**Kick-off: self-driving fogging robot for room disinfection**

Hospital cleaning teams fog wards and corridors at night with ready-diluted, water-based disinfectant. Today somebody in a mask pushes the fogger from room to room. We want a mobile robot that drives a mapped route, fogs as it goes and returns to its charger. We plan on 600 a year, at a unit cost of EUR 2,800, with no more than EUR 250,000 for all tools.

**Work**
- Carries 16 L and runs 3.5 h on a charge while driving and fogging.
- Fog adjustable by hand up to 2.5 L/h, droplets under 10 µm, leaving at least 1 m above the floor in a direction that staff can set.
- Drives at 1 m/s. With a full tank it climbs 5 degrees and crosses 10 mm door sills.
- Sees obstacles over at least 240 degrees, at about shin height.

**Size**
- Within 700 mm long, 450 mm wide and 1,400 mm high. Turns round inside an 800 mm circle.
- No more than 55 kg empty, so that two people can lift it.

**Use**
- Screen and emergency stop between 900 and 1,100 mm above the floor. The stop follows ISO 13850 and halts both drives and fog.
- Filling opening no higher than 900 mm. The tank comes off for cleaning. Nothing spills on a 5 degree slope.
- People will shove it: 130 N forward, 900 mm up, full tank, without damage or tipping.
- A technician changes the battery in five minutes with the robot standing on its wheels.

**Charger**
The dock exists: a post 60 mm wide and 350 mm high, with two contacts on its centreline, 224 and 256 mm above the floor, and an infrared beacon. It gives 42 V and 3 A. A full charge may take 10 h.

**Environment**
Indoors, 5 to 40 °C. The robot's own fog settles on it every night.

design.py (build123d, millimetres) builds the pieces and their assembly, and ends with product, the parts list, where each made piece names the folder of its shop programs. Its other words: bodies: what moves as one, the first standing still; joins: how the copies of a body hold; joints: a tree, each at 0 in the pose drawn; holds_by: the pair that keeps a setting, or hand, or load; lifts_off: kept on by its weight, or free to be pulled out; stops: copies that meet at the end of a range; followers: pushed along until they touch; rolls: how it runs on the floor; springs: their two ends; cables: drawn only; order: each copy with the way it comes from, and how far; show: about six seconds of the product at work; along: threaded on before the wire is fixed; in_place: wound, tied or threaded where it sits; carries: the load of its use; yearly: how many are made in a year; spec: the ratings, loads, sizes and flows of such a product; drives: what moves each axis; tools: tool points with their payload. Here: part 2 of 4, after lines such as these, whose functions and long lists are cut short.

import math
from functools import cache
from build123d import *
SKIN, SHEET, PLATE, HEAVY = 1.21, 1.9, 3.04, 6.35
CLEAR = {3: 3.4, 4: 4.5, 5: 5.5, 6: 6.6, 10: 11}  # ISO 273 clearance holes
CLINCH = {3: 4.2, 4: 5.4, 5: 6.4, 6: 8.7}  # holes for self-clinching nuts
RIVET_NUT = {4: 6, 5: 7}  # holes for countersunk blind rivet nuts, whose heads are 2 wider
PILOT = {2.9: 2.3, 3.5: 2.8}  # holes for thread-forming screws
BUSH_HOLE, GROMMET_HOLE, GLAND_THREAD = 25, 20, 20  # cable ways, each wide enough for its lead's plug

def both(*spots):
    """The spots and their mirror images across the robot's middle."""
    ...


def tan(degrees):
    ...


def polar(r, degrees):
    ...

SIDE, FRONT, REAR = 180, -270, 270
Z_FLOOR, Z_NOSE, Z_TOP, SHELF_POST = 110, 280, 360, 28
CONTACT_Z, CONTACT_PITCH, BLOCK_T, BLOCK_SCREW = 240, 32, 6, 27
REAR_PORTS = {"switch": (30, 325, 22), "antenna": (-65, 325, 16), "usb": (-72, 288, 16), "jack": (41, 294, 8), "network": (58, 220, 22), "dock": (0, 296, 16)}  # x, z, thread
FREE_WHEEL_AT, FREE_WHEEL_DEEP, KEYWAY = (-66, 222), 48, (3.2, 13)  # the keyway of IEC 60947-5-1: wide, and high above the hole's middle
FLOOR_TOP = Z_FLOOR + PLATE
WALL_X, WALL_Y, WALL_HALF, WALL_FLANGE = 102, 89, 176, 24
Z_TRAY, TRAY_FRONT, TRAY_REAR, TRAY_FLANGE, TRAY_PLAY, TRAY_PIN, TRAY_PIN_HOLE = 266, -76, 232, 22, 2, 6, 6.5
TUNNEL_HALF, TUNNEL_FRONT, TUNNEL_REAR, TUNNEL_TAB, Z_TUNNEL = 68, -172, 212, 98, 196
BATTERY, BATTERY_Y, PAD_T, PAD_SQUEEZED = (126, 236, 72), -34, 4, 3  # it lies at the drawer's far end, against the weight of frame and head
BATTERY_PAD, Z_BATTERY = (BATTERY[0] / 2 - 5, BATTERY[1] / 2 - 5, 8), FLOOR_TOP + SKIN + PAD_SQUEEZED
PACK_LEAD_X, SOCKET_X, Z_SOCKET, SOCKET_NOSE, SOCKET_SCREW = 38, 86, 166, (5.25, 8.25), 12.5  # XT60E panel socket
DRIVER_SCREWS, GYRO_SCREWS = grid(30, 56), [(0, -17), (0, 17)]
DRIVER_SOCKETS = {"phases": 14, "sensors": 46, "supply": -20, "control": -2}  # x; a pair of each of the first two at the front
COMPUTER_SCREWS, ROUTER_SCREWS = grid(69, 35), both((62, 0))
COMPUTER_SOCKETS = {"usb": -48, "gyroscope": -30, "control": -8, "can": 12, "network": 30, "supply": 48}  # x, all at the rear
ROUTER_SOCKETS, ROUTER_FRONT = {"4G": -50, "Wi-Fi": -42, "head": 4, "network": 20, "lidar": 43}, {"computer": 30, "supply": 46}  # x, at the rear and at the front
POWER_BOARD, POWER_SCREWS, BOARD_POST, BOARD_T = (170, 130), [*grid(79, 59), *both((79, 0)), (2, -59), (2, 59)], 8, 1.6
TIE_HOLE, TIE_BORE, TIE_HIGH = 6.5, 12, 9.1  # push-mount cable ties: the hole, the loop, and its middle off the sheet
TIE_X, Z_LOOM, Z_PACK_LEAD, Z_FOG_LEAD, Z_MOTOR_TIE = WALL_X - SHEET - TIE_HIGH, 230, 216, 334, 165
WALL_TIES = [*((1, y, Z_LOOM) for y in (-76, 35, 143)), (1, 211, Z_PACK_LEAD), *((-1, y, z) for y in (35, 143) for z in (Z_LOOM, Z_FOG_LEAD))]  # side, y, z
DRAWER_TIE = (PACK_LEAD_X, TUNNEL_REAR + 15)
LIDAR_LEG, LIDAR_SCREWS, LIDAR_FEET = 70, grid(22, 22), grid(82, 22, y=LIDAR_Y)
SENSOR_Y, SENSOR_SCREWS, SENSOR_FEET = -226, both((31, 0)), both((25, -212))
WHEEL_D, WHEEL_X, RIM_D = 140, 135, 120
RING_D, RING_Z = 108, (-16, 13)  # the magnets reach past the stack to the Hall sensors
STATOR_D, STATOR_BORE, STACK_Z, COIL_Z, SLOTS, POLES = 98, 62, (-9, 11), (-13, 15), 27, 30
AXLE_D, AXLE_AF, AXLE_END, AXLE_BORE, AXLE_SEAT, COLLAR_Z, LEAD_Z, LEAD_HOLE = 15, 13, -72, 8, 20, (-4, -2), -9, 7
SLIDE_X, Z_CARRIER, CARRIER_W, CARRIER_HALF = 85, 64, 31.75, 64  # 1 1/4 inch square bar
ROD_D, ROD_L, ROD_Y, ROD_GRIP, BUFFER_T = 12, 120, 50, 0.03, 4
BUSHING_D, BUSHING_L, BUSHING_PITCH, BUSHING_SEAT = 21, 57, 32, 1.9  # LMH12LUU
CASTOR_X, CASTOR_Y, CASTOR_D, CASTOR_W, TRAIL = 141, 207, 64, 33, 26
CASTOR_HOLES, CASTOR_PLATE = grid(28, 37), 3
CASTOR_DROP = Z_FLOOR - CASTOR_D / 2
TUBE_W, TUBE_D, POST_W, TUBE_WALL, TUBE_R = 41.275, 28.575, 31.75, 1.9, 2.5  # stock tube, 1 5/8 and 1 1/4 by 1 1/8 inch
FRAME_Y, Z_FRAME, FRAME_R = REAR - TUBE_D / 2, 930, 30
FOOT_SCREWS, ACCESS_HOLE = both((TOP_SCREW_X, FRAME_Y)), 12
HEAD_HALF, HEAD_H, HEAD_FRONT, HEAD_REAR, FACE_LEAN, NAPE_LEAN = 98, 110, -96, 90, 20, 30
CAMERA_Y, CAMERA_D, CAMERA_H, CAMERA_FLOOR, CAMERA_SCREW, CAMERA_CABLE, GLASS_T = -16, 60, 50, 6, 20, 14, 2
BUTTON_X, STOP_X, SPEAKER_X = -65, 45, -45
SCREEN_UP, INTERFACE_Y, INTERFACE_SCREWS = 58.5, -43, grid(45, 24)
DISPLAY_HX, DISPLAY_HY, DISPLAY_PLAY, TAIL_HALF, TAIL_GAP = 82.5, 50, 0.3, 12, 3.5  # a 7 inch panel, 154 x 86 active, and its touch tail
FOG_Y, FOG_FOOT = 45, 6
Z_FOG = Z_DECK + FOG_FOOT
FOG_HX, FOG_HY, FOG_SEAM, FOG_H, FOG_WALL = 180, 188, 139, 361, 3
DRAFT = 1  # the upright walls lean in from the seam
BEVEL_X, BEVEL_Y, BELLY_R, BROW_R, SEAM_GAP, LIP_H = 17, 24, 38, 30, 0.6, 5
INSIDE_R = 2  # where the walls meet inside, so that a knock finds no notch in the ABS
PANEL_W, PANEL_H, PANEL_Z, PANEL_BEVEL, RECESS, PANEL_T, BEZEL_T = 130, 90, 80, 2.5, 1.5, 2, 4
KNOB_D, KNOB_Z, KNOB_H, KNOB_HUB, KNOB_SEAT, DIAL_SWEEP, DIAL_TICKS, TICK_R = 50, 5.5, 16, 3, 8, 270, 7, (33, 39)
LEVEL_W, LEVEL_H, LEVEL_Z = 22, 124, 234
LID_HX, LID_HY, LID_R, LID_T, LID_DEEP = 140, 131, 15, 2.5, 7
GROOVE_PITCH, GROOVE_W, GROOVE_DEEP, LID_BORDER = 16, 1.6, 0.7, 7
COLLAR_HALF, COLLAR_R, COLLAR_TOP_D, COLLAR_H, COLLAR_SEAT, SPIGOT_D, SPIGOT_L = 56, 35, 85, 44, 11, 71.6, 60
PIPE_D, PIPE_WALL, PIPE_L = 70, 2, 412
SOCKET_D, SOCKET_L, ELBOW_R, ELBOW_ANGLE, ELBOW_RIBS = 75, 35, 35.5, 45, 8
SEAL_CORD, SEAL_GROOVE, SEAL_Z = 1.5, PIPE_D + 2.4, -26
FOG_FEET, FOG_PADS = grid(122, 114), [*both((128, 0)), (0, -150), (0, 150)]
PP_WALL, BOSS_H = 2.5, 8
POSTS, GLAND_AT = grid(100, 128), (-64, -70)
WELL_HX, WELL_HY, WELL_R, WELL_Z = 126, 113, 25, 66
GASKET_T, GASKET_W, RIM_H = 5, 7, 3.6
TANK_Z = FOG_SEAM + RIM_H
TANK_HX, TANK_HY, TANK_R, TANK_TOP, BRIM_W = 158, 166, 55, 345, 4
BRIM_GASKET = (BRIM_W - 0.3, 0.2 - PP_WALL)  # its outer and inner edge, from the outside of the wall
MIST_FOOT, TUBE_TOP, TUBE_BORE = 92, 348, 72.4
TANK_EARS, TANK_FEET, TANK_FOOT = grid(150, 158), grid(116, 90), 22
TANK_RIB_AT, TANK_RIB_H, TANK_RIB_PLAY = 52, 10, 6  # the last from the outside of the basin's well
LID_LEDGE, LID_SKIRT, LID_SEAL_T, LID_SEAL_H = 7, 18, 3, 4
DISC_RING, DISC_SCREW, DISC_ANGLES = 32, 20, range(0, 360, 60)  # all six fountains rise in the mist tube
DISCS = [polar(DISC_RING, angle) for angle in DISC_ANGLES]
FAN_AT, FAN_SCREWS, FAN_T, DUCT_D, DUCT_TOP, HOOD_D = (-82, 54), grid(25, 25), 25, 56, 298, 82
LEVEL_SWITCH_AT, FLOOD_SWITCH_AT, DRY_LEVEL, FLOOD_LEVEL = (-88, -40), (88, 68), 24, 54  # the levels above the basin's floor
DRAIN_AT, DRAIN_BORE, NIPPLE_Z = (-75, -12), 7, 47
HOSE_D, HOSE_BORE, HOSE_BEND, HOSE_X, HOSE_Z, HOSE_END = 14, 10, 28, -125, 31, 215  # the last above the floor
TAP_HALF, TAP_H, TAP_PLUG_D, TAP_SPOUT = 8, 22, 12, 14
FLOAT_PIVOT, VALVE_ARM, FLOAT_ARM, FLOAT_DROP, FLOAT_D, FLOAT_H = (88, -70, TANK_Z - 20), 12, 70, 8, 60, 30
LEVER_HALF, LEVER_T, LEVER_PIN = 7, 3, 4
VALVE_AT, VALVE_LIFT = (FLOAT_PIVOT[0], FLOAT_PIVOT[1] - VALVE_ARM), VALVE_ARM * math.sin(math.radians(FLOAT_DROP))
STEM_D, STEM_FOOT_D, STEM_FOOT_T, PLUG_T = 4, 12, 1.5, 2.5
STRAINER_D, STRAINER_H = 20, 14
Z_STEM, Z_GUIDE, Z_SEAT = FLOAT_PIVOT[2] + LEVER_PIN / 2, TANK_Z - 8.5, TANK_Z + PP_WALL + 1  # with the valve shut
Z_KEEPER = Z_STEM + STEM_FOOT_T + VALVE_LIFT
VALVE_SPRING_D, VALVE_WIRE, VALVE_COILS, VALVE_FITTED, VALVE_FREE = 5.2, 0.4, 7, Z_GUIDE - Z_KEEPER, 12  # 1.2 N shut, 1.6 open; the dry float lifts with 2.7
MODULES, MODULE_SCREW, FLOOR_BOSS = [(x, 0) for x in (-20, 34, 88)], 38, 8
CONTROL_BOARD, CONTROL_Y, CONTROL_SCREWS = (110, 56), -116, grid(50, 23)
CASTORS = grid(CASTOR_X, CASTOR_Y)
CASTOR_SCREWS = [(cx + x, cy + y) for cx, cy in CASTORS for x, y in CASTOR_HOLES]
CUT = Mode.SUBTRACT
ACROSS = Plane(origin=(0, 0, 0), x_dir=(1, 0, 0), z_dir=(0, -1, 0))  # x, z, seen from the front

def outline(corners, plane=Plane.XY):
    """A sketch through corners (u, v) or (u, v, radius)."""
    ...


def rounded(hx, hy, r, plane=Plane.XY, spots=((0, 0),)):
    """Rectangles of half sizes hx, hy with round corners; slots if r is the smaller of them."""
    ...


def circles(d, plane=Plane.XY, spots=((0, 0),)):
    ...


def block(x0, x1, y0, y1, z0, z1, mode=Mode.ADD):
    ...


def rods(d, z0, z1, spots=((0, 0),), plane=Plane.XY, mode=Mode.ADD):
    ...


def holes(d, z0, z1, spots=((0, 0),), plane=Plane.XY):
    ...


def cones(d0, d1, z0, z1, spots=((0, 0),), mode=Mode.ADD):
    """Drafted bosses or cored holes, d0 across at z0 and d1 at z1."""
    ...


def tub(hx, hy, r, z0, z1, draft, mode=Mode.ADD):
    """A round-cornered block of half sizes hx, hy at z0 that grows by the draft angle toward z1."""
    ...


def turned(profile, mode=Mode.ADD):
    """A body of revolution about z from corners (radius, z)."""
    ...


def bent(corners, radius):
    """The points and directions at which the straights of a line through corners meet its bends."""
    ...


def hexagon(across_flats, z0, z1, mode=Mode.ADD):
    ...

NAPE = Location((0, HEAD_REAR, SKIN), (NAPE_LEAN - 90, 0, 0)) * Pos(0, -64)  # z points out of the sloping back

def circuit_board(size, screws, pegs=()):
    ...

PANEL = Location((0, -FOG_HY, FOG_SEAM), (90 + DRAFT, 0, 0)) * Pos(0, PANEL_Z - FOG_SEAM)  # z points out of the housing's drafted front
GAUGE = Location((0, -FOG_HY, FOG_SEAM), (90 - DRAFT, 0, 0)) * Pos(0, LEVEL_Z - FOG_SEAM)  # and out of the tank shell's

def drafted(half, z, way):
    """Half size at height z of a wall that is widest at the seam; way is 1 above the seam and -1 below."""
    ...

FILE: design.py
@cache
def housing_form(inset):
    """The lower housing's outside, or the room inside a wall: a round belly, bevelled toward front and back."""
    top, start = FOG_SEAM + 10, FOG_HY - BEVEL_Y - inset * 0.32
    def section(y, less):
        low, half = inset + less, FOG_HX - inset - less
        corners = [(drafted(half, top, -1), top), (drafted(half, low, -1), low, BELLY_R - low)]
        return outline(corners + [(-c[0], *c[1:]) for c in corners[::-1]], ACROSS.offset(y))
    with BuildPart() as part:
        over = BEVEL_X * (BEVEL_Y + 1) / BEVEL_Y
        loft([section(-start - BEVEL_Y - 1, over), section(-start, 0), section(start, 0), section(start + BEVEL_Y + 1, over)], ruled=True)
        sides = [(s * drafted(FOG_HY - inset, z, -1), z) for s, z in ((1, -1), (1, top), (-1, top), (-1, -1))]
        extrude(outline(sides, Plane.YZ), amount=FOG_HX + 5, both=True, mode=Mode.INTERSECT)
    return part.part


@cache
def shell_form(inset):
    """The tank shell's outside, or the room inside a wall: round brows at front and back, bevelled toward the sides."""
    low, start = FOG_SEAM - 10, FOG_HX - BEVEL_X - inset * 0.52
    def section(x, less):
        top, half = FOG_H - inset - less, FOG_HY - inset - less
        corners = [(drafted(half, low, 1), low), (drafted(half, top, 1), top, BROW_R - inset - less)]
        return outline(corners + [(-c[0], *c[1:]) for c in corners[::-1]], Plane.YZ.offset(x))
    with BuildPart() as part:
        run = FOG_HX - inset - start + 0.5
        over = BEVEL_Y * run / BEVEL_X
        loft([section(-start - run, over), section(-start, 0), section(start, 0), section(start + run, over)], ruled=True)
        sides = [(s * drafted(FOG_HX - inset, z, 1), z) for s, z in ((1, low), (1, FOG_H + 1), (-1, FOG_H + 1), (-1, low))]
        extrude(outline(sides, ACROSS), amount=FOG_HY + 5, both=True, mode=Mode.INTERSECT)
    return part.part


def room(form, mouth):
    """The room inside the walls of form, with its corners rounded. mouth is its open end: -1 the top, 0 the bottom."""
    def is_corner(edge):
        a, b = (face.normal_at(edge @ 0.5) for face in part.faces() if edge in face.edges())
        return a.get_angle(b) > 5
    with BuildPart() as part:
        add(form(FOG_WALL))
        rim = part.faces().sort_by(Axis.Z)[mouth].edges()
        fillet((part.edges() - rim).filter_by(is_corner), INSIDE_R)
    return part.part


def seam_plan(inset, z):
    """The fogger's eight-sided plan at the seam."""
    a, b = (FOG_HX - inset, FOG_HY - BEVEL_Y - inset * 0.32), (FOG_HX - BEVEL_X - inset * 0.52, FOG_HY - inset)
    half = [(b[0], -b[1]), (a[0], -a[1]), a, b]
    return outline(half + [(-x, -y) for x, y in half], Plane.XY.offset(z))


def side_core(place, size, bevel, opening, reach):
    """What the mould's side core takes out of a front wall: a shallow recess of size (half width, half height, radius), and an opening through it."""
    floor, mouth = rounded(*size, Plane(place).offset(-RECESS)), rounded(*(v + bevel for v in size), Plane(place))
    with BuildPart() as part:
        if bevel:
            loft([floor, mouth], ruled=True)
        extrude(mouth if bevel else floor, amount=reach, dir=(0, -1, 0))
        extrude(opening(Plane(place).offset(-FOG_WALL - 0.05)), amount=FOG_WALL, dir=(0, -1, 0))
    return part.part


def panel_core(reach=5):
    return side_core(PANEL, (PANEL_W / 2 + 0.4, PANEL_H / 2 + 0.4, 4.4), PANEL_BEVEL, lambda p: circles(10.4, p), reach)


def gauge_core(reach=5):
    w, h = LEVEL_W / 2, LEVEL_H / 2
    return side_core(GAUGE, (w + 0.4, h + 0.4, w + 0.4), 0, lambda p: rounded(w - 3, h - 3, w - 3, p), reach)


POST_TOP, POST_D = FOG_SEAM - PP_WALL, (24, 19)
FLOOR_BOSSES = [*((x, CONTROL_Y + y) for x, y in CONTROL_SCREWS), *((x, y + s * MODULE_SCREW) for x, y in MODULES for s in (-1, 1))]


@cache
def make_fogger_housing(drilled=True):
    boss_top = FOG_WALL + FLOOR_BOSS
    with BuildPart() as part:
        add(housing_form(0))
        block(-200, 200, -200, 200, FOG_SEAM, FOG_H, CUT)
        loft([seam_plan(1.7, FOG_SEAM), seam_plan(1.8, FOG_SEAM + LIP_H)], ruled=True)  # locates the tank shell
        add(room(housing_form, -1), mode=CUT)
        cones(*POST_D, 1, POST_TOP, POSTS)  # hollow posts carry the basin
        fillet(part.edges(Select.LAST).filter_by(GeomType.CIRCLE).group_by(Axis.Z)[0], INSIDE_R)
        cones(POST_D[0] - 5, POST_D[1] - 5, 0, POST_TOP - 2.5, POSTS, CUT)
        fillet(part.edges(Select.LAST).filter_by(GeomType.CIRCLE).group_by(Axis.Z)[0], FOG_WALL)
        cones(7, 7.6, POST_TOP - 14, POST_TOP - 1, POSTS)
        holes(PILOT[3.5], POST_TOP - 12, POST_TOP, POSTS)
        cones(7, 6.4, 1, boss_top, FLOOR_BOSSES)
        holes(PILOT[2.9], 2.2, boss_top, FLOOR_BOSSES)
        holes(CLEAR[4], 0, FOG_WALL, FOG_FEET)
        holes(GLAND_THREAD + 12, 0, FOG_WALL, [GLAND_AT])
        vents = [(x, -66) for x in range(-40, 113, 8)] + [(x, 66) for x in range(56, 113, 8)]
        extrude(rounded(2, 22, 2, spots=vents), amount=FOG_WALL, mode=CUT)  # the fan draws its air from here across the drivers' heat sinks
        add(panel_core(), mode=CUT)
        if drilled:
            holes(HOSE_D + 1, -FOG_HY, 20 - FOG_HY, [(HOSE_X, HOSE_Z)], ACROSS)
    return part.part


def brim_edge(out):
    """The outside of the tank's wall at its top, grown by out."""
    return [v + (TANK_TOP - TANK_Z) * tan(DRAFT) + out for v in (TANK_HX, TANK_HY, TANK_R)]


def neck_edge(out):
    """The filling opening under the lid, grown by out."""
    return [v - LID_LEDGE + out for v in (LID_HX, LID_HY, LID_R)]


@cache
def make_tank_shell():
    ledge, frame = FOG_H - LID_DEEP, PP_WALL + 0.5
    with BuildPart() as rib:  # presses the brim's gasket
        tub(*brim_edge(1.5), TANK_TOP + RIM_H, FOG_H, DRAFT)
        tub(*brim_edge(-0.1), TANK_TOP + RIM_H, FOG_H, -DRAFT, CUT)
        add(shell_form(FOG_WALL - 1), mode=Mode.INTERSECT)
    with BuildPart() as part:
        add(shell_form(0))
        block(-200, 200, -200, 200, 0, FOG_SEAM + SEAM_GAP, CUT)
        add(room(shell_form, 0), mode=CUT)
        loft([seam_plan(1.25, FOG_SEAM), seam_plan(1.35, FOG_SEAM + LIP_H + SEAM_GAP)], ruled=True, mode=CUT)
        tub(LID_HX + frame, LID_HY + frame, LID_R + frame, ledge - FOG_WALL, FOG_H - 1, DRAFT)  # the lid's seat
        tub(LID_HX + 0.5, LID_HY + 0.5, LID_R + 0.5, ledge, FOG_H, DRAFT, CUT)
        tub(*neck_edge(2), ledge - 1, FOG_H - LID_SKIRT, -DRAFT)  # a neck for the lid's seal
        tub(*neck_edge(0), ledge, FOG_H - LID_SKIRT, -DRAFT, CUT)
        add(rib.part)
        cones(7, 7.8, TANK_TOP, FOG_H - 2, TANK_EARS)  # the tank screws on here
        holes(PILOT[3.5], TANK_TOP, TANK_TOP + 12, TANK_EARS)
        add(gauge_core(), mode=CUT)
    return part.part


@cache
def tank_form(inset):
    with BuildPart() as part:
        tub(TANK_HX - inset, TANK_HY - inset, TANK_R - inset, TANK_Z + inset, TANK_TOP, DRAFT)
        fillet(part.edges().group_by(Axis.Z)[0], 8 - inset)
    return part.part


def chimney_form(wall):
    """The mist tube's bore, or its outside. Its upper end guides the collar's spigot."""
    r = TUBE_BORE / 2 + wall
    with BuildPart() as part:
        turned([(0, TANK_Z), (MIST_FOOT / 2 + wall, TANK_Z), (r + 0.5, FOG_H - SPIGOT_L - 5), (r, TUBE_TOP), (0, TUBE_TOP)])
    return part.part


def hood_form(wall):
    """The pocket in the tank's floor that covers the fan's duct, or its outside. Drops run down its roof, past the duct."""
    r, eaves = HOOD_D / 2 + wall, DUCT_TOP + 10
    with BuildPart() as part:
        turned([(0, TANK_Z), (r, TANK_Z), (r - (eaves - TANK_Z) * tan(DRAFT), eaves + 0.7 * wall), (3, eaves + 13 + wall), (0, eaves + 13 + wall)])
    return Pos(*FAN_AT) * part.part


@cache
def make_tank():
    """Clarified PP, so that the level shows in the window. 16 L stand 180 deep, and the brim is sealed against the shell. The mist rises through its middle,
    and it breathes past the spigot there. It seats only with its hood over the fan's duct"""
    x, y = VALVE_AT
    at, end_x, end_y = TANK_RIB_AT, WELL_HX - TANK_RIB_PLAY, WELL_HY - TANK_RIB_PLAY
    ribs = [(at, at, -end_y, end_y), (-at, -at, -end_y, FAN_AT[1] - 32), (-end_x, end_x, -at, -at), (FAN_AT[0] + HOOD_D / 2 + 2, end_x, at, at)]
    with BuildPart() as part:
        add(tank_form(0))
        extrude(rounded(*brim_edge(BRIM_W), Plane.XY.offset(TANK_TOP)), amount=-PP_WALL)
        for ex, ey in TANK_EARS:  # each ear has two gussets
            ear = Plane(Location((ex, ey, TANK_TOP), math.copysign(45 if ex > 0 else 135, ey)))
            extrude(rounded(13, 7, 7, ear, [(-6, 0)]), amount=-PP_WALL)
            for s in (1, -1):
                loft([rounded(6, 0.9, 0.4, ear.offset(-1), [(-4.5, s * 5.6)]), rounded(0.7, 0.6, 0.4, ear.offset(-26), [(-10, s * 5.6)])], ruled=True)
        add(tank_form(PP_WALL), mode=CUT)
        holes(5, TANK_TOP - PP_WALL, TANK_TOP, TANK_EARS)
        add([chimney_form(PP_WALL), hood_form(PP_WALL)])
        add([chimney_form(0), hood_form(0)], mode=CUT)
        cones(13.4, 14, TANK_Z - TANK_FOOT, TANK_Z + 1, TANK_FEET)  # on a table it stands on these, with the valve's stem clear
        cones(10.6, 10.2, TANK_Z - TANK_FOOT, TANK_Z, TANK_FEET, CUT)
        for x0, x1, y0, y1 in ribs:  # they keep the floor, and the valve's seat in it, from sagging under the liquid
            half, middle = ((x1 - x0) / 2, (y1 - y0) / 2), [((x0 + x1) / 2, (y0 + y1) / 2)]
            loft([rounded(*(v + grow for v in half), grow - 0.3, Plane.XY.offset(z), middle) for grow, z in ((0.75, TANK_Z - TANK_RIB_H), (0.95, TANK_Z + 1))], ruled=True)
        cones(STRAINER_D, STRAINER_D - 0.2, TANK_Z + 1, Z_SEAT + 5, [VALVE_AT])  # a slit collar carries the strainer
        cones(STRAINER_D - 3.4, STRAINER_D - 3.2, TANK_Z + PP_WALL, Z_SEAT + 5, [VALVE_AT], CUT)
        extrude(outline([(y - 3, TANK_Z + PP_WALL), (y + 3, TANK_Z + PP_WALL), (y + 3.2, Z_SEAT + 5), (y - 3.2, Z_SEAT + 5)], Plane.YZ.offset(x)), amount=STRAINER_D, both=True, mode=CUT)
        cones(10.6, 11.2, Z_GUIDE, TANK_Z + 1, [VALVE_AT])  # the valve's guide, with a slot for the liquid, and its seat
        cones(11.8, 11, TANK_Z + 1, Z_SEAT, [VALVE_AT])
        cones(9, 9.4, TANK_Z + PP_WALL, Z_SEAT, [VALVE_AT], CUT)
        holes(STEM_D + 0.3, Z_GUIDE, Z_SEAT, [VALVE_AT])
        extrude(rounded(1, 4.2, 1, Plane.XY.offset(Z_GUIDE), [VALVE_AT]), amount=Z_SEAT - Z_GUIDE, mode=CUT)
        for s in (1, -1):  # two ribs stop the stem's foot, and keep the lever in its notches
            rib = [(x + s * 4.4, y + 5)]
            loft([rounded(0.7, 11, 0.4, Plane.XY.offset(Z_KEEPER), rib), rounded(0.9, 11.2, 0.6, Plane.XY.offset(TANK_Z + 1), rib)], ruled=True)
    return part.part


def make_brim_gasket():
    """Soft EPDM foam, squeezed by 28 % under the shell's rib"""
    with BuildPart() as part:
        extrude(rounded(*brim_edge(BRIM_GASKET[0])), amount=GASKET_T)
        extrude(rounded(*brim_edge(BRIM_GASKET[1])), amount=GASKET_T, mode=CUT)
    return part.part


def stem_profile():
    """From the head, over which the plug is pushed into its groove, to the foot."""
    r, groove = STEM_D / 2, Z_SEAT - Z_STEM
    top = groove + PLUG_T
    return [(r - 0.8, top + 2.5), (r, top + 1), (r, top), (r - 0.5, top), (r - 0.5, groove), (r, groove), (r, STEM_FOOT_T), (STEM_FOOT_D / 2, STEM_FOOT_T), (STEM_FOOT_D / 2, 0)]


def make_valve_stem():
    """The spring and the liquid's weight hold it shut, also when the tank is lifted off; the float's lever pushes it open"""
    profile = stem_profile()
    with BuildPart() as part:
        turned([(0, profile[0][1]), *profile, (0, 0)])
    return part.part


def make_valve_spring():
    with BuildPart() as part:
        rods(VALVE_SPRING_D, 0, VALVE_FITTED)
        holes(VALVE_SPRING_D - 2 * VALVE_WIRE, 0, VALVE_FITTED)
    return part.part


@cache
def well_form(inset, top=FOG_SEAM):
    with BuildPart() as part:
        tub(WELL_HX - inset, WELL_HY - inset, WELL_R - inset, WELL_Z + inset, top, DRAFT)
        fillet(part.edges().group_by(Axis.Z)[0], 4.5 - inset)
    return part.part


DISC_SCREWS = [polar(DISC_RING + s * DISC_SCREW, angle) for angle in DISC_ANGLES for s in (-1, 1)]
FAN_BOSSES = [(FAN_AT[0] + x, FAN_AT[1] + y) for x, y in FAN_SCREWS]


@cache
def make_basin():
    """The liquid stands 40 deep over the discs. With the tank on its gasket the basin is a closed vessel: if the valve weeps, the flood switch reports it,
    and the liquid of a full tank comes to rest below the mouth of the fan's duct"""
    floor, low, narrow = WELL_Z + PP_WALL, WELL_Z - BOSS_H, 2 * tan(DRAFT)
    x, y, z = FLOAT_PIVOT
    with BuildPart() as part:
        loft([seam_plan(FOG_WALL + 0.8, FOG_SEAM), seam_plan(FOG_WALL + 0.9, TANK_Z)], ruled=True)  # an upstand keeps drips on the flange
        loft([seam_plan(FOG_WALL + 2.6, FOG_SEAM), seam_plan(FOG_WALL + 2.5, TANK_Z)], ruled=True, mode=CUT)
        extrude(seam_plan(FOG_WALL + 0.8, FOG_SEAM), amount=-PP_WALL)
        add(well_form(0))
        tub(*gasket_edge(GASKET_W + 2.3), FOG_SEAM, TANK_Z, -DRAFT)  # two rims hold the gasket and carry the tank
        tub(*gasket_edge(GASKET_W + 0.3), FOG_SEAM, TANK_Z, DRAFT, CUT)
        tub(*gasket_edge(-0.3), FOG_SEAM, TANK_Z, -DRAFT)
        add(well_form(PP_WALL, TANK_Z), mode=CUT)
        holes(5, POST_TOP, FOG_SEAM, POSTS)
        top = DUCT_D - (DUCT_TOP - low) * narrow
        cones(DUCT_D + 4, DUCT_D + 4.4, low, WELL_Z + 1, [FAN_AT])
        cones(DUCT_D + 4.4, top + 4.4, WELL_Z + 1, DUCT_TOP, [FAN_AT])
        cones(DUCT_D, top, low, DUCT_TOP, [FAN_AT], CUT)
        cones(6.6, 7, low, WELL_Z + 1, FAN_BOSSES)
        holes(PILOT[3.5], low, WELL_Z, FAN_BOSSES)
        rods(29, WELL_Z - 3, WELL_Z, DISCS)  # rings that centre the discs
        holes(25.4, WELL_Z - 3, WELL_Z, DISCS)
        holes(16, WELL_Z, floor, DISCS)
        cones(6, 6.4, low, WELL_Z + 1, DISC_SCREWS)
        holes(PILOT[2.9], low, WELL_Z + 1, DISC_SCREWS)
        holes(8.3, WELL_Z, floor, [LEVEL_SWITCH_AT, FLOOD_SWITCH_AT])
        cones(HOSE_BORE + 0.4, HOSE_BORE + 0.8, NIPPLE_Z, WELL_Z + 1, [DRAIN_AT])  # the drain hose's nipple
        cones(DRAIN_BORE, DRAIN_BORE + 0.4, NIPPLE_Z, floor, [DRAIN_AT], CUT)
        for s in (1, -1):  # two ribs from the front wall carry the float's lever in open notches
            rib = [(x + s * (LEVER_HALF + 1.3), y - 18)]
            loft([rounded(1.35, 24.3, 0.4, Plane.XY.offset(floor - 0.1), rib), rounded(0.75, 24.3, 0.4, Plane.XY.offset(z + 7), [(u, v - 0.7) for u, v in rib])], ruled=True)
        r = LEVER_PIN / 2 + 0.15
        holes(2 * r, x - 12, x + 12, [(y, z)], Plane.YZ)
        extrude(outline([(y - r, z), (y + r, z), (y + r + 0.6, z + 7), (y - r - 0.6, z + 7)], Plane.YZ.offset(x)), amount=12, both=True, mode=CUT)
    return part.part


def gasket_edge(out):
    return (WELL_HX + 1 + out, WELL_HY + 1 + out, WELL_R + 1 + out)


def make_basin_gasket():
    """Soft EPDM foam: the empty tank squeezes it by 28 %, down to the basin's rims"""
    with BuildPart() as part:
        extrude(rounded(*gasket_edge(GASKET_W)), amount=GASKET_T)
        extrude(rounded(*gasket_edge(0)), amount=GASKET_T, mode=CUT)
    return part.part

def make_disc_clamp():
    """Presses a piezo disc's seal against the basin's floor"""
    with BuildPart() as part:
        with BuildSketch() as sketch:
            Circle(14)
            with Locations((0, DISC_SCREW), (0, -DISC_SCREW)):
                Circle(5)
            nose = math.degrees(math.asin(9 / DISC_SCREW))
            (x0, y0), (x1, y1) = polar(14, nose), polar(5, nose)
            side = [(x1, -y1 - DISC_SCREW), (x0, -y0), (x0, y0), (x1, y1 + DISC_SCREW)]
            Polygon(*side, *[(-x, -y) for x, y in side], align=None)
        extrude(amount=SHEET)
        holes(10.4, 0, SHEET)
        holes(3.4, 0, SHEET, [(0, DISC_SCREW), (0, -DISC_SCREW)])
    return part.part


@cache
def make_float_lever():
    """The float's weight on its long arm pushes the valve's stem up; the pivot is its x axis. Past the level at which the valve shuts it can rise 9 degrees,
    which is 1.9 at the stem"""
    half, at = LEVER_T / 2, [(0, FLOAT_ARM)]
    with BuildPart() as part:
        block(-LEVER_HALF, LEVER_HALF, -VALVE_ARM, FLOAT_ARM, -half, half)
        rods(2 * LEVER_HALF, -half, half, at)
        rods(LEVER_PIN, -LEVER_HALF - 4, LEVER_HALF + 4, plane=Plane.YZ)
        rods(LEVER_PIN, -LEVER_HALF, LEVER_HALF, [(-VALVE_ARM, 0)], Plane.YZ)
        rib = [(0, FLOAT_ARM / 2 + 1)]
        loft([rounded(0.9, FLOAT_ARM / 2 - 3, 0.4, Plane.XY.offset(half), rib), rounded(0.8, FLOAT_ARM / 2 - 3.2, 0.3, Plane.XY.offset(half + 4), rib)], ruled=True)
        cones(7.4, 7, half, half + 7, at)
        holes(PILOT[3.5], -half, half + 7, at)
    return part.part


@cache
def make_lid():
    """Top face at z = 0. A groove frames its field of diagonal grooves, and a fine seam runs from the collar to the front edge."""
    field = [v - LID_BORDER for v in (LID_HX, LID_HY, LID_R)]
    with BuildPart() as border:
        extrude(rounded(*field), amount=-GROOVE_DEEP)
        extrude(rounded(*(v - GROOVE_W for v in field)), amount=-GROOVE_DEEP, mode=CUT)
    with BuildPart() as grooves:
        with Locations(Rot(0, 0, 45)):
            with GridLocations(GROOVE_PITCH, 0, 23, 1):
                Box(GROOVE_W, 400, 2 * GROOVE_DEEP)
        extrude(rounded(*field), amount=-1, mode=Mode.INTERSECT)
        add(border.part)
        block(-GROOVE_W / 4, GROOVE_W / 4, -LID_HY, 0, -GROOVE_DEEP, 0)
        extrude(rounded(COLLAR_HALF - 3, COLLAR_HALF - 3, COLLAR_R - 3), amount=-1, mode=CUT)
    with BuildPart() as part:
        tub(LID_HX, LID_HY, LID_R, -LID_DEEP, 0, -DRAFT)
        tub(LID_HX - 2.4, LID_HY - 2.4, LID_R - 2.4, -LID_T, -LID_DEEP, DRAFT, CUT)
        tub(*neck_edge(1.1 - LID_SEAL_T), -LID_T, -LID_SKIRT, -DRAFT)  # a skirt carries the seal
        tub(*neck_edge(-0.7 - LID_SEAL_T), -LID_T, -LID_SKIRT, DRAFT, CUT)
        for s in (1, -1):  # ribs carry the pipe's weight to the rim
            block(1 - LID_HX, LID_HX - 1, s * 48 - 0.7, s * 48 + 0.7, -LID_T - 3, -LID_T)
            block(s * 48 - 0.7, s * 48 + 0.7, 1 - LID_HY, LID_HY - 1, -LID_T - 3, -LID_T)
        holes(SPIGOT_D + 0.8, -LID_T, 0)
        add(grooves.part, mode=CUT)
    return part.part


def make_lid_seal():
    """Foam tape round the lid's skirt, squeezed by a third in the shell's neck: it keeps waves in and the lid down"""
    with BuildPart() as part:
        extrude(rounded(*neck_edge(0.85)), amount=LID_SEAL_H)
        extrude(rounded(*neck_edge(0.85 - LID_SEAL_T)), amount=LID_SEAL_H, mode=CUT)
    return part.part


@cache
def collar_form(inset):
    """A round-cornered foot that blends into a ring round the pipe."""
    half, r, foot, top = COLLAR_HALF - inset, COLLAR_R - inset, 10, COLLAR_TOP_D / 2 - inset * 0.65
    with BuildPart() as part:
        less = foot * tan(DRAFT)
        loft([rounded(half, half, r), rounded(half - less, half - less, r - less, Plane.XY.offset(foot)), rounded(top, top, top - 3, Plane.XY.offset(COLLAR_H - inset))], ruled=True)
    return part.part


@cache
def make_collar():
    bore = PIPE_D - 2 * PIPE_WALL
    with BuildPart() as part:
        add(collar_form(0))
        add(collar_form(PP_WALL), mode=CUT)
        turned([(0, -SPIGOT_L), (SPIGOT_D / 2 - 0.7, -SPIGOT_L), (SPIGOT_D / 2, COLLAR_SEAT - 3), (37.2, COLLAR_SEAT - 1.5), (37.8, COLLAR_H - 1), (0, COLLAR_H - 1)])
        turned([(0, -SPIGOT_L), (bore / 2 - 0.4, -SPIGOT_L), (bore / 2 + 0.3, COLLAR_SEAT), (PIPE_D / 2 + 0.03, COLLAR_SEAT), (PIPE_D / 2 + 0.35, COLLAR_H), (0, COLLAR_H)], CUT)
    return part.part


def make_mist_pipe():
    with BuildPart() as part:
        rods(PIPE_D, 0, PIPE_L)
        holes(PIPE_D - 2 * PIPE_WALL, 0, PIPE_L)
    return part.part


ELBOW_AXIS = Axis((0, -ELBOW_R, 0), (1, 0, 0))
ELBOW_BORE = PIPE_D - 4.4


def elbow_run(d, angle):
    with BuildPart() as part:
        revolve(circles(d), ELBOW_AXIS, angle)
    return part.part


def socket_bore():
    """A push-fit socket, open toward -z."""
    r = PIPE_D / 2 + 0.2
    with BuildPart() as part:
        turned([(0, 0), (r, 0), (r, 0.7 - SOCKET_L), (r + 0.8, -SOCKET_L - 0.1), (0, -SOCKET_L - 0.1)])
    return part.part


def far_end(shape):
    """From the elbow's lower end to its mouth."""
    return shape.rotate(Axis.Y, 180).rotate(ELBOW_AXIS, ELBOW_ANGLE)


@cache
def make_elbow():
    """A 45 degree socket fitting with grip ribs round its mouth; the origin is where the pipe ends."""
    with BuildPart() as mouth:
        rods(SOCKET_D, -SOCKET_L, 1.5)
        rods(3.5, 1 - SOCKET_L, 0, [polar(SOCKET_D / 2 - 0.5, 360 * (k + 0.5) / ELBOW_RIBS) for k in range(ELBOW_RIBS)])
    with BuildPart() as part:
        rods(SOCKET_D, -SOCKET_L, 1.5)
        rods(SOCKET_D + 2, -0.5, 1.5)
        add([elbow_run(PIPE_D, ELBOW_ANGLE), far_end(mouth.part)])
        add([elbow_run(ELBOW_BORE, ELBOW_ANGLE), socket_bore(), far_end(socket_bore())], mode=CUT)
        holes(SEAL_GROOVE, SEAL_Z - 1.1, SEAL_Z + 1.1)
    return part.part


def make_elbow_seal():
    """Squeezed by a fifth on the pipe: it seals the socket and holds the outlet's setting"""
    with BuildPart() as part:
        Torus((SEAL_GROOVE - SEAL_CORD) / 2, SEAL_CORD / 2)
    return part.part


def make_dial_panel():
    with BuildPart() as part:
        extrude(rounded(PANEL_W / 2, PANEL_H / 2, 4), amount=PANEL_T)
        holes(10.4, 0, PANEL_T)
        for angle in dial_angles():
            with Locations(Location((*polar(sum(TICK_R) / 2, angle), PANEL_T), angle)):
                Box(TICK_R[1] - TICK_R[0], 0.2, 0.6, mode=CUT)
    return part.part


def dial_angles():
    """The ticks from off, at the bottom, clockwise to full output."""
    return [-90 - DIAL_SWEEP * k / (DIAL_TICKS - 1) for k in range(DIAL_TICKS)]


def make_dial_bezel():
    with BuildPart() as part:
        rods(KNOB_D + 10, 0, BEZEL_T)
        holes(KNOB_D - 12, 0, BEZEL_T)
    return part.part


@cache
def make_knob():
    """Pushed on a 6 mm shaft with a flat at 4.5; a spring clip closes the slit mouth of its hub, so that it grips at both ends."""
    r = KNOB_D / 2
    with BuildSketch(Plane.XY.offset(KNOB_HUB)) as flat_shaft:
        Circle(3.04)
        with Locations((0, 3.54)):
            Rectangle(8, 4, mode=CUT)
    with BuildPart() as part:
        turned([(0, KNOB_H), (r - 0.8, KNOB_H, 2.5), (r, 0), (r - 2, 0), (r - 2.7, KNOB_H - 2.2, 1), (5, KNOB_H - 2.2), (4.8, KNOB_HUB), (0, KNOB_HUB)])
        extrude(flat_shaft.sketch, amount=KNOB_SEAT, taper=0.55, mode=CUT)
        cones(3, 2.8, KNOB_HUB + KNOB_SEAT, KNOB_H - 2.2, [(0, -0.5)], CUT)
        extrude(outline([(-0.8, KNOB_HUB), (0.8, KNOB_HUB), (0.6, KNOB_HUB + 6), (-0.6, KNOB_HUB + 6)], Plane.YZ), amount=6, both=True, mode=CUT)
        extrude(rounded(1.5, 9, 1.5, Plane.XY.offset(KNOB_H), [(0, -12)]), amount=-0.6, mode=CUT)  # pointer
    return part.part


def make_level_window():
    with BuildPart() as part:
        extrude(rounded(LEVEL_W / 2, LEVEL_H / 2, LEVEL_W / 2), amount=RECESS)
    return part.part


# Standard parts

def make_button_screw(d, length):
    """ISO 7380"""
    r, high, key = {3: (2.85, 1.65, 2), 4: (3.8, 2.2, 2.5), 5: (4.75, 2.75, 3), 6: (5.25, 3.3, 4)}[d]
    with BuildPart() as part:
        with BuildSketch(Plane.XZ):
            with BuildLine():
                Polyline((0.42 * r, high), (0, high), (0, -length), (0.4 * d, -length), (d / 2, 0.12 * d - length), (d / 2, 0), (r, 0), (r, 0.15 * high))
                RadiusArc((r, 0.15 * high), (0.42 * r, high), -1.3 * r)
            make_face()
        revolve(axis=Axis.Z)
        hexagon(key, 0.4 * high, high, CUT)
    return part.part


def make_cap_screw(d, length):
    """ISO 4762"""
    r, key = {3: (2.75, 2.5), 4: (3.5, 3), 6: (5, 5)}[d]
    with BuildPart() as part:
        turned([(0, d), (0.9 * r, d), (r, 0.9 * d), (r, 0), (d / 2, 0), (d / 2, 0.11 * d - length), (0.39 * d, -length), (0, -length)])
        hexagon(key, 0.45 * d, d, CUT)
    return part.part


def make_tapping_screw(d, length):
    r, high = 0.95 * d, 0.83 * d
    with BuildPart() as part:
        turned([(0, high), (0.65 * r, high), (r, 0.57 * high), (r, 0), (d / 2, 0), (d / 2, 0.8 * d - length), (0.1 * d, -length), (0, -length)])
        block(-0.45 * d, 0.45 * d, -0.35, 0.35, 0.46 * high, high, CUT)
        block(-0.35, 0.35, -0.45 * d, 0.45 * d, 0.46 * high, high, CUT)
    return part.part


def make_guide_bolt(d, length):
    """ISO 4017 M10"""
    with BuildPart() as part:
        hexagon(16, 0, 6.4)
        turned([(0, 0), (d / 2, 0), (d / 2, 0.8 - length), (d / 2 - 0.8, -length), (0, -length)])
    return part.part


def make_slide_rod():
    """Hardened and ground, with an M6 thread in its upper end."""
    r = ROD_D / 2
    with BuildPart() as part:
        turned([(0, 0), (r - 0.5, 0), (r, 0.5), (r, ROD_L - 0.5), (r - 0.5, ROD_L), (3, ROD_L), (3, ROD_L - 15), (0, ROD_L - 15)])
    return part.part


def make_linear_bushing():
    """Stands on its flange, which has two flats and two counterbored holes."""
    screws = [(0, s * BUSHING_PITCH / 2) for s in (1, -1)]
    with BuildPart() as part:
        rods(42, 0, 6)
        block(-13.5, 13.5, -21, 21, 0, 6, Mode.INTERSECT)
        rods(BUSHING_D, 0, BUSHING_L)
        holes(ROD_D + 0.03, 0, BUSHING_L)
        holes(CLEAR[4], 0, 6, screws)
        holes(7.5, BUSHING_SEAT, 6, screws)
    return part.part


def make_nut(d, across_flats, high):
    with BuildPart() as part:
        hexagon(across_flats, 0, high)
        holes(d, 0, high)
    return part.part


def make_ring(bore, d, high):
    with BuildPart() as part:
        rods(d, 0, high)
        holes(bore, 0, high)
    return part.part


def make_flanged(bore, d, length, flange, thick):
    """A bush whose flange stands on z = 0."""
    with BuildPart() as part:
        turned([(bore / 2, thick), (flange / 2, thick), (flange / 2, 0), (d / 2, 0), (d / 2, -length), (bore / 2, -length)])
    return part.part


def make_clinch_nut(d):
    body, high = {3: (6.3, 1.5), 4: (7.9, 2), 5: (8.7, 2), 6: (11, 4)}[d]
    return make_flanged(d, CLINCH[d], 0.9, body, high)


def make_rivet_nut(d):
    """Countersunk head flush at z = 0."""
    r = RIVET_NUT[d] / 2
    with BuildPart() as part:
        turned([(d / 2 + 0.2, 0), (r + 1, 0), (r, -1), (r, -9), (d / 2, -9), (d / 2, -3), (d / 2 + 0.2, -3)])
    return part.part


def make_stick_on_foot(d, high):
    with BuildPart() as part:
        cones(0.84 * d, d, -high, 0)
    return part.part


def make_hole_plug():
    """Its four fingers snap behind the tube's wall."""
    r, barb = ACCESS_HOLE / 2, -TUBE_WALL - 0.05
    with BuildPart() as part:
        turned([(0, 1.2), (r + 1, 1.2), (r + 1.5, 0), (r - 0.05, 0), (r - 0.05, barb), (r + 0.3, barb), (r - 0.5, -6), (r - 0.9, -6), (r - 0.9, 0), (0, 0)])
        block(-1, 1, -r - 1, r + 1, -6, 0, CUT)
        block(-r - 1, r + 1, -1, 1, -6, 0, CUT)
    return part.part


def make_pilot_pin():
    """Its flush head, at z = 0, clinches into the sheet."""
    r, shank = TRAY_PIN / 2, TRAY_PIN_HOLE / 2 + 0.05
    with BuildPart() as part:
        turned([(0, 0), (shank, 0), (shank, SHEET), (r, SHEET), (r, 9), (r - 1, 12), (0, 12)])
    return part.part


def make_cable_tie():
    """Its two prongs snap into a sheet up to 2 thick, and its loop lies about x."""
    r, barb = TIE_HOLE / 2, -SHEET - 0.05
    with BuildPart() as part:
        turned([(0, 2.5), (3, 2.5), (6, 0.8), (6, 0), (r - 0.05, 0), (r - 0.05, barb), (r + 0.3, barb), (r - 0.5, -6), (r - 0.9, -6), (r - 0.9, 0), (0, 0)])
        block(-1.8, 1.8, -r - 1, r + 1, -6, 0, CUT)
        rods(TIE_BORE + 2.4, -2.4, 2.4, [(0, TIE_HIGH)], Plane.YZ)
        holes(TIE_BORE, -2.4, 2.4, [(0, TIE_HIGH)], Plane.YZ)
    return part.part


def make_edge_trim(t, length):
    """Grips the rear edge, at y = 0, of a sheet t thick whose top face lies at z = 0."""
    with BuildPart() as part:
        extrude(outline([(-5, 1.4), (1.5, 1.4, 1.5), (1.5, -t - 1.4, 1.5), (-5, -t - 1.4)], Plane.YZ), amount=length / 2, both=True)
        block(-length, length, -5, 0, -0.1, 0.1 - t, CUT)
    return part.part


def make_knob_clip():
    with BuildPart() as part:
        add(make_ring(9.55, 10.55, 4))
        block(-1, 1, 0, 6, 0, 4, CUT)
    return part.part


def make_gland():
    """Its body's bore passes the plug; a slit seal in its cap then closes on the lead."""
    r = GLAND_THREAD / 2
    with BuildPart() as part:
        hexagon(24, 0, 4)
        turned([(0, -10), (r, -10), (r, 7), (12.5, 7), (12.5, 19), (9, 25), (0, 25)])
        holes(14, -10, 12)
        holes(6.2, 12, 25)
    return part.part


def make_hose_clip():
    """Its adhesive foot lies at y = 0, and the hose snaps in from +y."""
    at = [(0, HOSE_D / 2 + 2)]
    with BuildPart() as part:
        block(-10, 10, 0, 1.5, -8, 8)
        rods(HOSE_D + 2.6, -6, 6, at)
        holes(HOSE_D - 0.4, -6, 6, at)
        block(-5, 5, at[0][1], 2 * HOSE_D, -6, 6, CUT)
    return part.part


def make_jack():
    with BuildPart() as part:
        turned([(0, -13), (3.25, -13), (3.25, -8), (4, -8), (4, 0), (5, 0), (5, 2), (2.8, 2), (2.8, -7), (1, -7), (1, 1), (0, 1)])
    return part.part


# Bought units

def make_stator():
    """27 wound teeth on a laminated ring"""
    with BuildPart() as part:
        rods(STATOR_D, *STACK_Z)
        holes(STATOR_D - 4, *STACK_Z)
        with Locations((0, 0, sum(STACK_Z) / 2)):
            with PolarLocations(STATOR_D / 2 - 1, SLOTS, 180 / SLOTS):
                Box(4, 2, STACK_Z[1] - STACK_Z[0], mode=CUT)
            with PolarLocations(41, SLOTS):
                Box(13, 3.5, STACK_Z[1] - STACK_Z[0])
                Box(10.5, 7.6, COIL_Z[1] - COIL_Z[0])
        rods(STATOR_BORE + 8, *STACK_Z)
        holes(STATOR_BORE, *STACK_Z)
    return part.part


def make_magnet_ring():
    """30 magnets in a steel ring"""
    with BuildPart() as part:
        rods(RING_D - 0.05, *RING_Z)
        holes(STATOR_D + 1.2, *RING_Z)
        with Locations((0, 0, sum(RING_Z) / 2)):
            with PolarLocations(STATOR_D / 2 + 1, POLES):
                Box(4, 0.8, RING_Z[1] - RING_Z[0], mode=CUT)
    return part.part


def make_encoder_head():
    with BuildPart() as part:
        block(-6, 6, -30.5, -25.6, -17.5, STACK_Z[0])
    return part.part


def make_castor_plate():
    """Top face at z = 0."""
    with BuildPart() as part:
        extrude(rounded(35, 44, 7), amount=-CASTOR_PLATE)
        rods(50, -10, -CASTOR_PLATE)
        rods(16, -24, -10)
        rods(24, -28, -24)
        holes(CLEAR[6], -CASTOR_PLATE, 0, CASTOR_HOLES)
    return part.part


def make_castor_fork():
    """A hood that trails toward +y."""
    top, low, tail = -10, -CASTOR_DROP - 11, TRAIL + 19
    with BuildPart() as part:
        with BuildSketch(Plane.XY.offset(top)):
            Circle(30)
            x, y = polar(30, 12)
            Polygon((x, y), (21.5, 26), (21.5, tail), (-21.5, tail), (-21.5, 26), (-x, y), align=None)
        extrude(amount=low - top)
        side = [(-31, top), (-31, -36), (-6, -56, 40), (TRAIL - 11, low, 10), (tail, low, 10), (tail, top)]
        extrude(outline(side, Plane.YZ), amount=31, both=True, mode=Mode.INTERSECT)
        block(-CASTOR_W / 2 - 1.5, CASTOR_W / 2 + 1.5, 0, tail, low, -34, CUT)
        holes(52, low, -24)
        holes(16.2, -24, top)
        rods(8, -20, 20, [(TRAIL, -CASTOR_DROP)], Plane.YZ)
        for s in (1, -1):
            rods(13, s * (CASTOR_W / 2 + 0.2), s * 24.5, [(TRAIL, -CASTOR_DROP)], Plane.YZ)
    return part.part


def make_castor_wheel():
    r, half = CASTOR_D / 2, CASTOR_W / 2
    with BuildPart() as part:
        turned([(4.05, -half), (r, -half, 15), (r, half, 15), (4.05, half)])
    return part.part


def cased_unit(hx, hy, high, ears, screws, hole, sockets):
    """A box on a flange with its fixing holes; sockets are (x, y, z, width along x, depth along y) on its walls."""
    with BuildPart() as part:
        extrude(rounded(hx, hy, 4), amount=high)
        extrude(rounded(*ears, 3), amount=2)
        holes(hole, 0, 2, screws)
        for x, y, z, wide, deep in sockets:
            block(x - wide / 2, x + wide / 2, y - deep / 2, y + deep / 2, z - 5, z + 5)
    return part.part


def make_computer():
    with BuildPart() as part:
        add(cased_unit(62, 55, 38, (75, 45), COMPUTER_SCREWS, CLEAR[3], [(x, 55, 30, 13, 8) for x in COMPUTER_SOCKETS.values()]))
        with Locations((0, 0, 42)):
            with GridLocations(9, 0, 13, 1):
                Box(2.5, 100, 8)
    return part.part


def make_motor_driver():
    x = DRIVER_SOCKETS
    sockets = [*both((x["phases"], -48, 7, 14, 10), (x["sensors"], -48, 17, 14, 10)), (x["supply"], 48, 20, 18, 8), (x["control"], 48, 20, 14, 8)]
    return cased_unit(60, 48, 33, (36, 62), DRIVER_SCREWS, CLEAR[3], sockets)


def make_router():
    """Hangs under the tray, so its x is the robot's -x."""
    sockets = [(-x, y, 16, 7 if x < -30 else 14, 6) for y, row in ((30, ROUTER_SOCKETS), (-30, ROUTER_FRONT)) for x in row.values()]
    return cased_unit(55, 30, 26, (67, 12), ROUTER_SCREWS, CLEAR[3], sockets)


def make_gyroscope():
    return cased_unit(16, 12, 16, (8, 22), GYRO_SCREWS, CLEAR[3], [(16, 0, 9, 6, 10)])


def make_battery():
    """80 upright cells of 18650, ten in series, with their protection board. Its lead and the cap of its fuse are at the rear."""
    x, y, z = BATTERY
    with BuildPart() as part:
        extrude(rounded(x / 2, y / 2, 9), amount=z)
        fillet(part.edges().group_by(Axis.Z)[-1], 4)
        rods(15, -y / 2 - 6, -y / 2, both((PACK_LEAD_X, Z_SOCKET - Z_BATTERY)), ACROSS)
    return part.part


def make_battery_socket():
    """Its flange, with two threaded inserts, lies under z = 0 behind the sheet."""
    hx, hy = SOCKET_NOSE
    with BuildPart() as part:
        extrude(rounded(8, 17, 4), amount=-5)
        extrude(rounded(hx, hy, 1, Plane.XY.offset(-14)), amount=18)
        holes(3, -5, 0, [(0, s * SOCKET_SCREW) for s in (1, -1)])
        extrude(rounded(hx - 1, hy - 1, 1, Plane.XY.offset(4)), amount=-7, mode=CUT)
        rods(3.5, -3, 3, [(0, s * 3.6) for s in (1, -1)])
    return part.part


def make_free_wheel_switch():
    """Its body lies behind the panel, whose outer face is z = 0; a key on its neck keeps it from turning."""
    with BuildPart() as part:
        extrude(rounded(16, 16, 3, Plane.XY.offset(-SKIN)), amount=-FREE_WHEEL_DEEP)
        rods(22, -SKIN, 5)
        block(0.2 - KEYWAY[0] / 2, KEYWAY[0] / 2 - 0.2, 0.4 - KEYWAY[1], 0, -SKIN, -0.2)
        holes(6.1, -10, 5)
    return part.part


def make_free_wheel_knob():
    """Upright to drive, across to wheel the robot by hand."""
    with BuildPart() as part:
        rods(6, -10, 5.3)
        rods(21, 5.3, 7)
        extrude(rounded(3, 10, 3, Plane.XY.offset(7)), amount=7)
    return part.part


def make_lidar():
    with BuildPart() as part:
        extrude(rounded(32, 32, 5), amount=44)
        turned([(0, 44), (27, 44), (27, 47), (22, 48), (22, 92, 3), (0, 92)])
        block(32, 38, -18, 18, 12, 24)
        holes(3, 0, 8, LIDAR_SCREWS)
    return part.part


def make_proximity_sensor():
    """Its back at z = 0, looking along z."""
    with BuildPart() as part:
        extrude(rounded(25, 10, 3), amount=12)
        extrude(rounded(36, 6, 3), amount=2)
        rods(12, 12, 15, both((12, 0)))
        holes(CLEAR[3], 0, 2, SENSOR_SCREWS)
    return part.part


def make_panel_unit(thread, flange, proud, deep, mouth=None):
    """A switch or socket with a threaded neck, its flange standing on z = 0."""
    with BuildPart() as part:
        turned([(0, proud), (flange / 2, proud, 1), (flange / 2, 0), (thread / 2, 0), (thread / 2, -12), (thread / 2 - 1.5, -12), (thread / 2 - 1.5, -deep), (0, -deep)])
        if mouth:
            block(-mouth[0] / 2, mouth[0] / 2, -mouth[1] / 2, mouth[1] / 2, -8, proud, CUT)
    return part.part


def make_power_button():
    with BuildPart() as part:
        add(make_panel_unit(16, 18, 2.5, 26))
        turned([(0, 2.5), (4, 2.5), (4, 5), (12, 5), (12, 7), (7, 9.5, 8), (0, 9.5)])
    return part.part


def make_stop_body():
    with BuildPart() as part:
        add(make_panel_unit(22, 29, 6, 38))
        holes(12.2, -12, 6)
    return part.part


def make_stop_mushroom():
    with BuildPart() as part:
        turned([(0, -8), (6, -8), (6, 10), (18, 10), (18, 17), (11, 21, 12), (0, 21)])
    return part.part


def make_touch_glass():
    with BuildPart() as part:
        extrude(rounded(93, 54, 3), amount=1.4)
    return part.part


def make_display():
    """Comes bonded to the back of the touch glass, at z = 0."""
    with BuildPart() as part:
        block(-DISPLAY_HX, DISPLAY_HX, -DISPLAY_HY, DISPLAY_HY, -4, 0)
        block(-15, 15, -10, 0, -8, -4)
    return part.part


def make_interface_board():
    with BuildPart() as part:
        add(circuit_board((100, 58), INTERFACE_SCREWS))
        block(-14, 14, -14, 8, BOARD_T, 7)
        for x in (-32, -16, 0, 16, 32):
            block(x - 6, x + 6, 18, 26, BOARD_T, 9)
        block(-15, 15, -26, -20, BOARD_T, 5)
    return part.part


def make_speaker():
    with BuildPart() as part:
        turned([(17, 0), (20, 0), (20, -3), (12, -10), (12, -18), (0, -18), (0, -6), (6, -6)])
    return part.part


def make_camera():
    with BuildPart() as part:
        extrude(rounded(6, 24, 5), amount=2)
        extrude(rounded(15, 15, 3), amount=24)
        turned([(0, 24), (7, 24), (7, 33), (10, 33), (10, 38), (0, 40)])
        holes(CLEAR[3], 0, 2, [(0, CAMERA_SCREW), (0, -CAMERA_SCREW)])
    return part.part


def make_piezo_disc():
    """A 20 mm disc in its silicone seal, whose neck guides the leads; the clamp squeezes it by 1.2 against the basin at z = 0."""
    with BuildPart() as part:
        turned([(0, -1), (8, -1), (8, 1.2), (12.5, 1.2), (12.5, -BOSS_H), (4.9, -BOSS_H), (4.9, -BOSS_H - 3), (3, -BOSS_H - 3), (3, -2.5), (0, -2.5)])
    return part.part


def make_atomiser_module():
    """Two oscillators with their transistors on a finned heat sink."""
    with BuildPart() as part:
        extrude(rounded(24, 44, 2), amount=BOARD_T)
        block(-22, 22, -10, 22, BOARD_T, 6)
        with Locations((0, 6, 14)):
            with GridLocations(6, 0, 8, 1):
                Box(2, 32, 16)
        rods(9, BOARD_T, 14, both((15, -19)))
        block(-7, 7, -31, -24, BOARD_T, 10)
        for x in (-14, 14):
            block(x - 4, x + 4, 27, 33, BOARD_T, 9)
        holes(3.2, 0, BOARD_T, [(0, MODULE_SCREW), (0, -MODULE_SCREW)])
    return part.part


def make_fan_frame():
    """60 mm, its outlet face at z = 0."""
    with BuildPart() as part:
        extrude(rounded(30, 30, 4), amount=-FAN_T)
        holes(57, -FAN_T, 0)
        rods(26, -3, 0)
        block(-29, 29, -1.5, 1.5, -3, 0)
        block(-1.5, 1.5, -29, 29, -3, 0)
        rods(18, -20, -3)
        holes(4.3, -FAN_T, 0, FAN_SCREWS)
    return part.part


def make_fan_impeller():
    with BuildPart() as part:
        with Locations((0, 0, -13.5)):
            with PolarLocations(19.5, 7):
                Box(15, 16, 1.2, rotation=(50, 0, 0))
        rods(27, -23, -4)
        holes(18.2, -20, -4)
    return part.part


def make_level_switch(level):
    """Stands on the basin's floor, its M8 stem through it, and switches at that level."""
    low, high = level - 9, level + 9
    with BuildPart() as part:
        turned([(0, -14), (4, -14), (4, 0), (8, 0), (8, 4), (3.5, 4), (3.5, low), (9.5, low), (9.5, high), (3.5, high), (3.5, high + 6), (0, high + 6)])
    return part.part


def make_strainer():
    """A soft cap with slits of 0.6, pushed over its collar round the tank's valve."""
    r = STRAINER_D / 2 - 0.25
    with BuildPart() as part:
        turned([(r, 0), (r + 1.5, 0), (r + 1.5, STRAINER_H, 1), (0, STRAINER_H), (0, STRAINER_H - 1.5), (r, STRAINER_H - 1.5)])
        with Locations((0, 0, STRAINER_H / 2 - 0.5)):
            with PolarLocations(r + 0.75, 24):
                Box(3, 0.6, STRAINER_H - 4, mode=CUT)
    return part.part


def make_tap_body():
    """The hose ends at z = 0, on its barb."""
    with BuildPart() as part:
        extrude(rounded(TAP_HALF, TAP_HALF, 3), amount=-TAP_H)
        cones(HOSE_BORE + 0.8, HOSE_BORE + 0.4, 0, 15)
        rods(HOSE_BORE, -TAP_H - TAP_SPOUT, -TAP_H)
        holes(DRAIN_BORE, -TAP_H - TAP_SPOUT, 15)
        holes(TAP_PLUG_D + 0.04, -TAP_HALF, TAP_HALF - 1, [(0, -TAP_H / 2)], ACROSS)
    return part.part


def make_tap_plug():
    """Shut, its bore and its wing lie across the hose."""
    z = -TAP_H / 2
    with BuildPart() as part:
        rods(TAP_PLUG_D, -TAP_HALF - 2, TAP_HALF - 1.2, [(0, z)], ACROSS)
        holes(DRAIN_BORE, -TAP_HALF, TAP_HALF, [(0, z)], Plane.YZ)
        extrude(rounded(10, 2, 2, ACROSS.offset(-TAP_HALF - 2), [(0, z)]), amount=-8)
    return part.part


HOSE_Y = REAR + 2 + HOSE_D / 2
HOSE_RUN = [(*DRAIN_AT, WELL_Z), (*DRAIN_AT, NIPPLE_Z - HOSE_BEND), (HOSE_X, 38, NIPPLE_Z - HOSE_BEND), (HOSE_X, 165, HOSE_Z), (HOSE_X, HOSE_Y - FOG_Y, HOSE_Z),
            (HOSE_X, HOSE_Y - FOG_Y, HOSE_END - Z_FOG)]


def make_drain_hose():
    """From the basin's floor through the housing's rear wall, over the foot bar and down to the tap, which is opened over a jug to empty the basin"""
    run = bent(HOSE_RUN, HOSE_BEND)
    with BuildPart() as part:
        with BuildLine() as path:
            for (start, way), (end, onward) in zip(run, run[1:]):
                Line(start, end) if way.dot(onward) > 0.99999 else TangentArc(start, end, tangent=way)
        with BuildSketch(Plane(origin=run[0][0], z_dir=run[0][1])):
            Circle(HOSE_D / 2)
            Circle(HOSE_BORE / 2, mode=CUT)
        sweep(path=path.line)
    return part.part


def make_pot_body():
    """24 mm potentiometer with switch and an M10 x 0.75 bush, its shoulder at z = 0."""
    with BuildPart() as part:
        rods(24, -16, 0)
        rods(10, 0, 9)
        block(-8, 8, -17, -10, -8, -5)
        holes(6.1, -8, 9)
    return part.part


def make_pot_shaft():
    tip = FOG_WALL + KNOB_Z + KNOB_HUB + KNOB_SEAT
    with BuildPart() as part:
        rods(6, -8, tip)
        block(-4, 4, 1.5, 4, 10, tip, CUT)
    return part.part


# Where everything sits

UP, DOWN, AHEAD, BEHIND, LEFT, RIGHT = (0, 0, 1), (0, 0, -1), (0, -1, 0), (0, 1, 0), (1, 0, 0), (-1, 0, 0)
HANDS = (1, -1)  # left, right
FLIP = Rot(180, 0, 0)


def seats(spots, z, way=UP, frame=Location()):
    """Places on a level face, for parts whose own z points up or down from it."""
    return [frame * Pos(x, y, z) * (FLIP if way == DOWN else Location()) for x, y in spots]


def facing(point, way):
    return Location(Plane(origin=point, z_dir=way))


def hand(s):
    """Turns what is drawn for the left side round to the right."""
    return Rot(0, 0, 90 - 90 * s)


def shifted(spots, y):
    return [(u, v + y) for u, v in spots]


HEAD, FOG = Pos(0, FRAME_Y, Z_FRAME), Pos(0, FOG_Y, Z_FOG)
DIAL, FLOAT = FOG * PANEL, FOG * Location(FLOAT_PIVOT, (-FLOAT_DROP, 0, 0))
MOTORS = [hand(s) * Location((WHEEL_X, 0, WHEEL_D / 2), (0, 90, 0)) for s in HANDS]
SWIVELS = [Location((x, y, Z_FLOOR), 0 if y < 0 else 180) for x, y in CASTORS]
VALVE, TAP = FOG * Pos(*VALVE_AT, VALVE_LIFT), Pos(HOSE_X, HOSE_Y, HOSE_END)
PANEL_NUTS = {thread: [name for name, port in REAR_PORTS.items() if port[2] == thread] for thread in (16, 22)}
Z_CLAMP, Z_POWER, Z_CONTROL = (WHEEL_D - AXLE_AF) / 2 - HEAVY, Z_TRAY - SHEET + BOARD_POST, FOG_WALL + FLOOR_BOSS
Z_PIPE, Z_DRIVER, Z_ROD = FOG_H + COLLAR_SEAT, Z_TUNNEL - SKIN + BOARD_POST, Z_CARRIER + ROD_L  # the brake board lies level with the driver
PORTS = {name: facing((x, REAR, z), BEHIND) for name, (x, z, _) in REAR_PORTS.items()}
PORT_NUTS = {name: at * Pos(0, 0, -SKIN) * FLIP for name, at in PORTS.items()}

STOP, BUTTON = HEAD * NAPE * Pos(STOP_X, 0), HEAD * Pos(BUTTON_X, CAMERA_Y, HEAD_H)
CONTACTS = [CONTACT_Z + s * CONTACT_PITCH / 2 for s in (1, -1)]
FREE_WHEEL, SOCKET = Location((FREE_WHEEL_AT[0], REAR, FREE_WHEEL_AT[1]), (-90, 0, 0)), Location((SOCKET_X, TUNNEL_REAR - SKIN, Z_SOCKET), (-90, 0, 0))
TIE_SEATS = [*((s, y, z, BEHIND) for s, y, z in WALL_TIES), *((s, WALL_Y, Z_MOTOR_TIE, UP) for s in HANDS)]  # and the way that the leads run
TIES = [*(Location(Plane((s * (WALL_X - SHEET), y, z), way, (-s, 0, 0))) for s, y, z, way in TIE_SEATS), Location((*DRAWER_TIE, Z_SOCKET - TIE_HIGH), 90)]

# Each set of fasteners: its standard part and its seats. Those of motors, clamps, rods, castors, guards and frame are set with thread locker.
FASTENERS = {
    "Castor nut": ("CLINCH M6", seats(CASTOR_SCREWS, FLOOR_TOP)),
    "Castor screw": ("ISO7380 M6x12", seats(CASTOR_SCREWS, Z_FLOOR - CASTOR_PLATE, DOWN)),
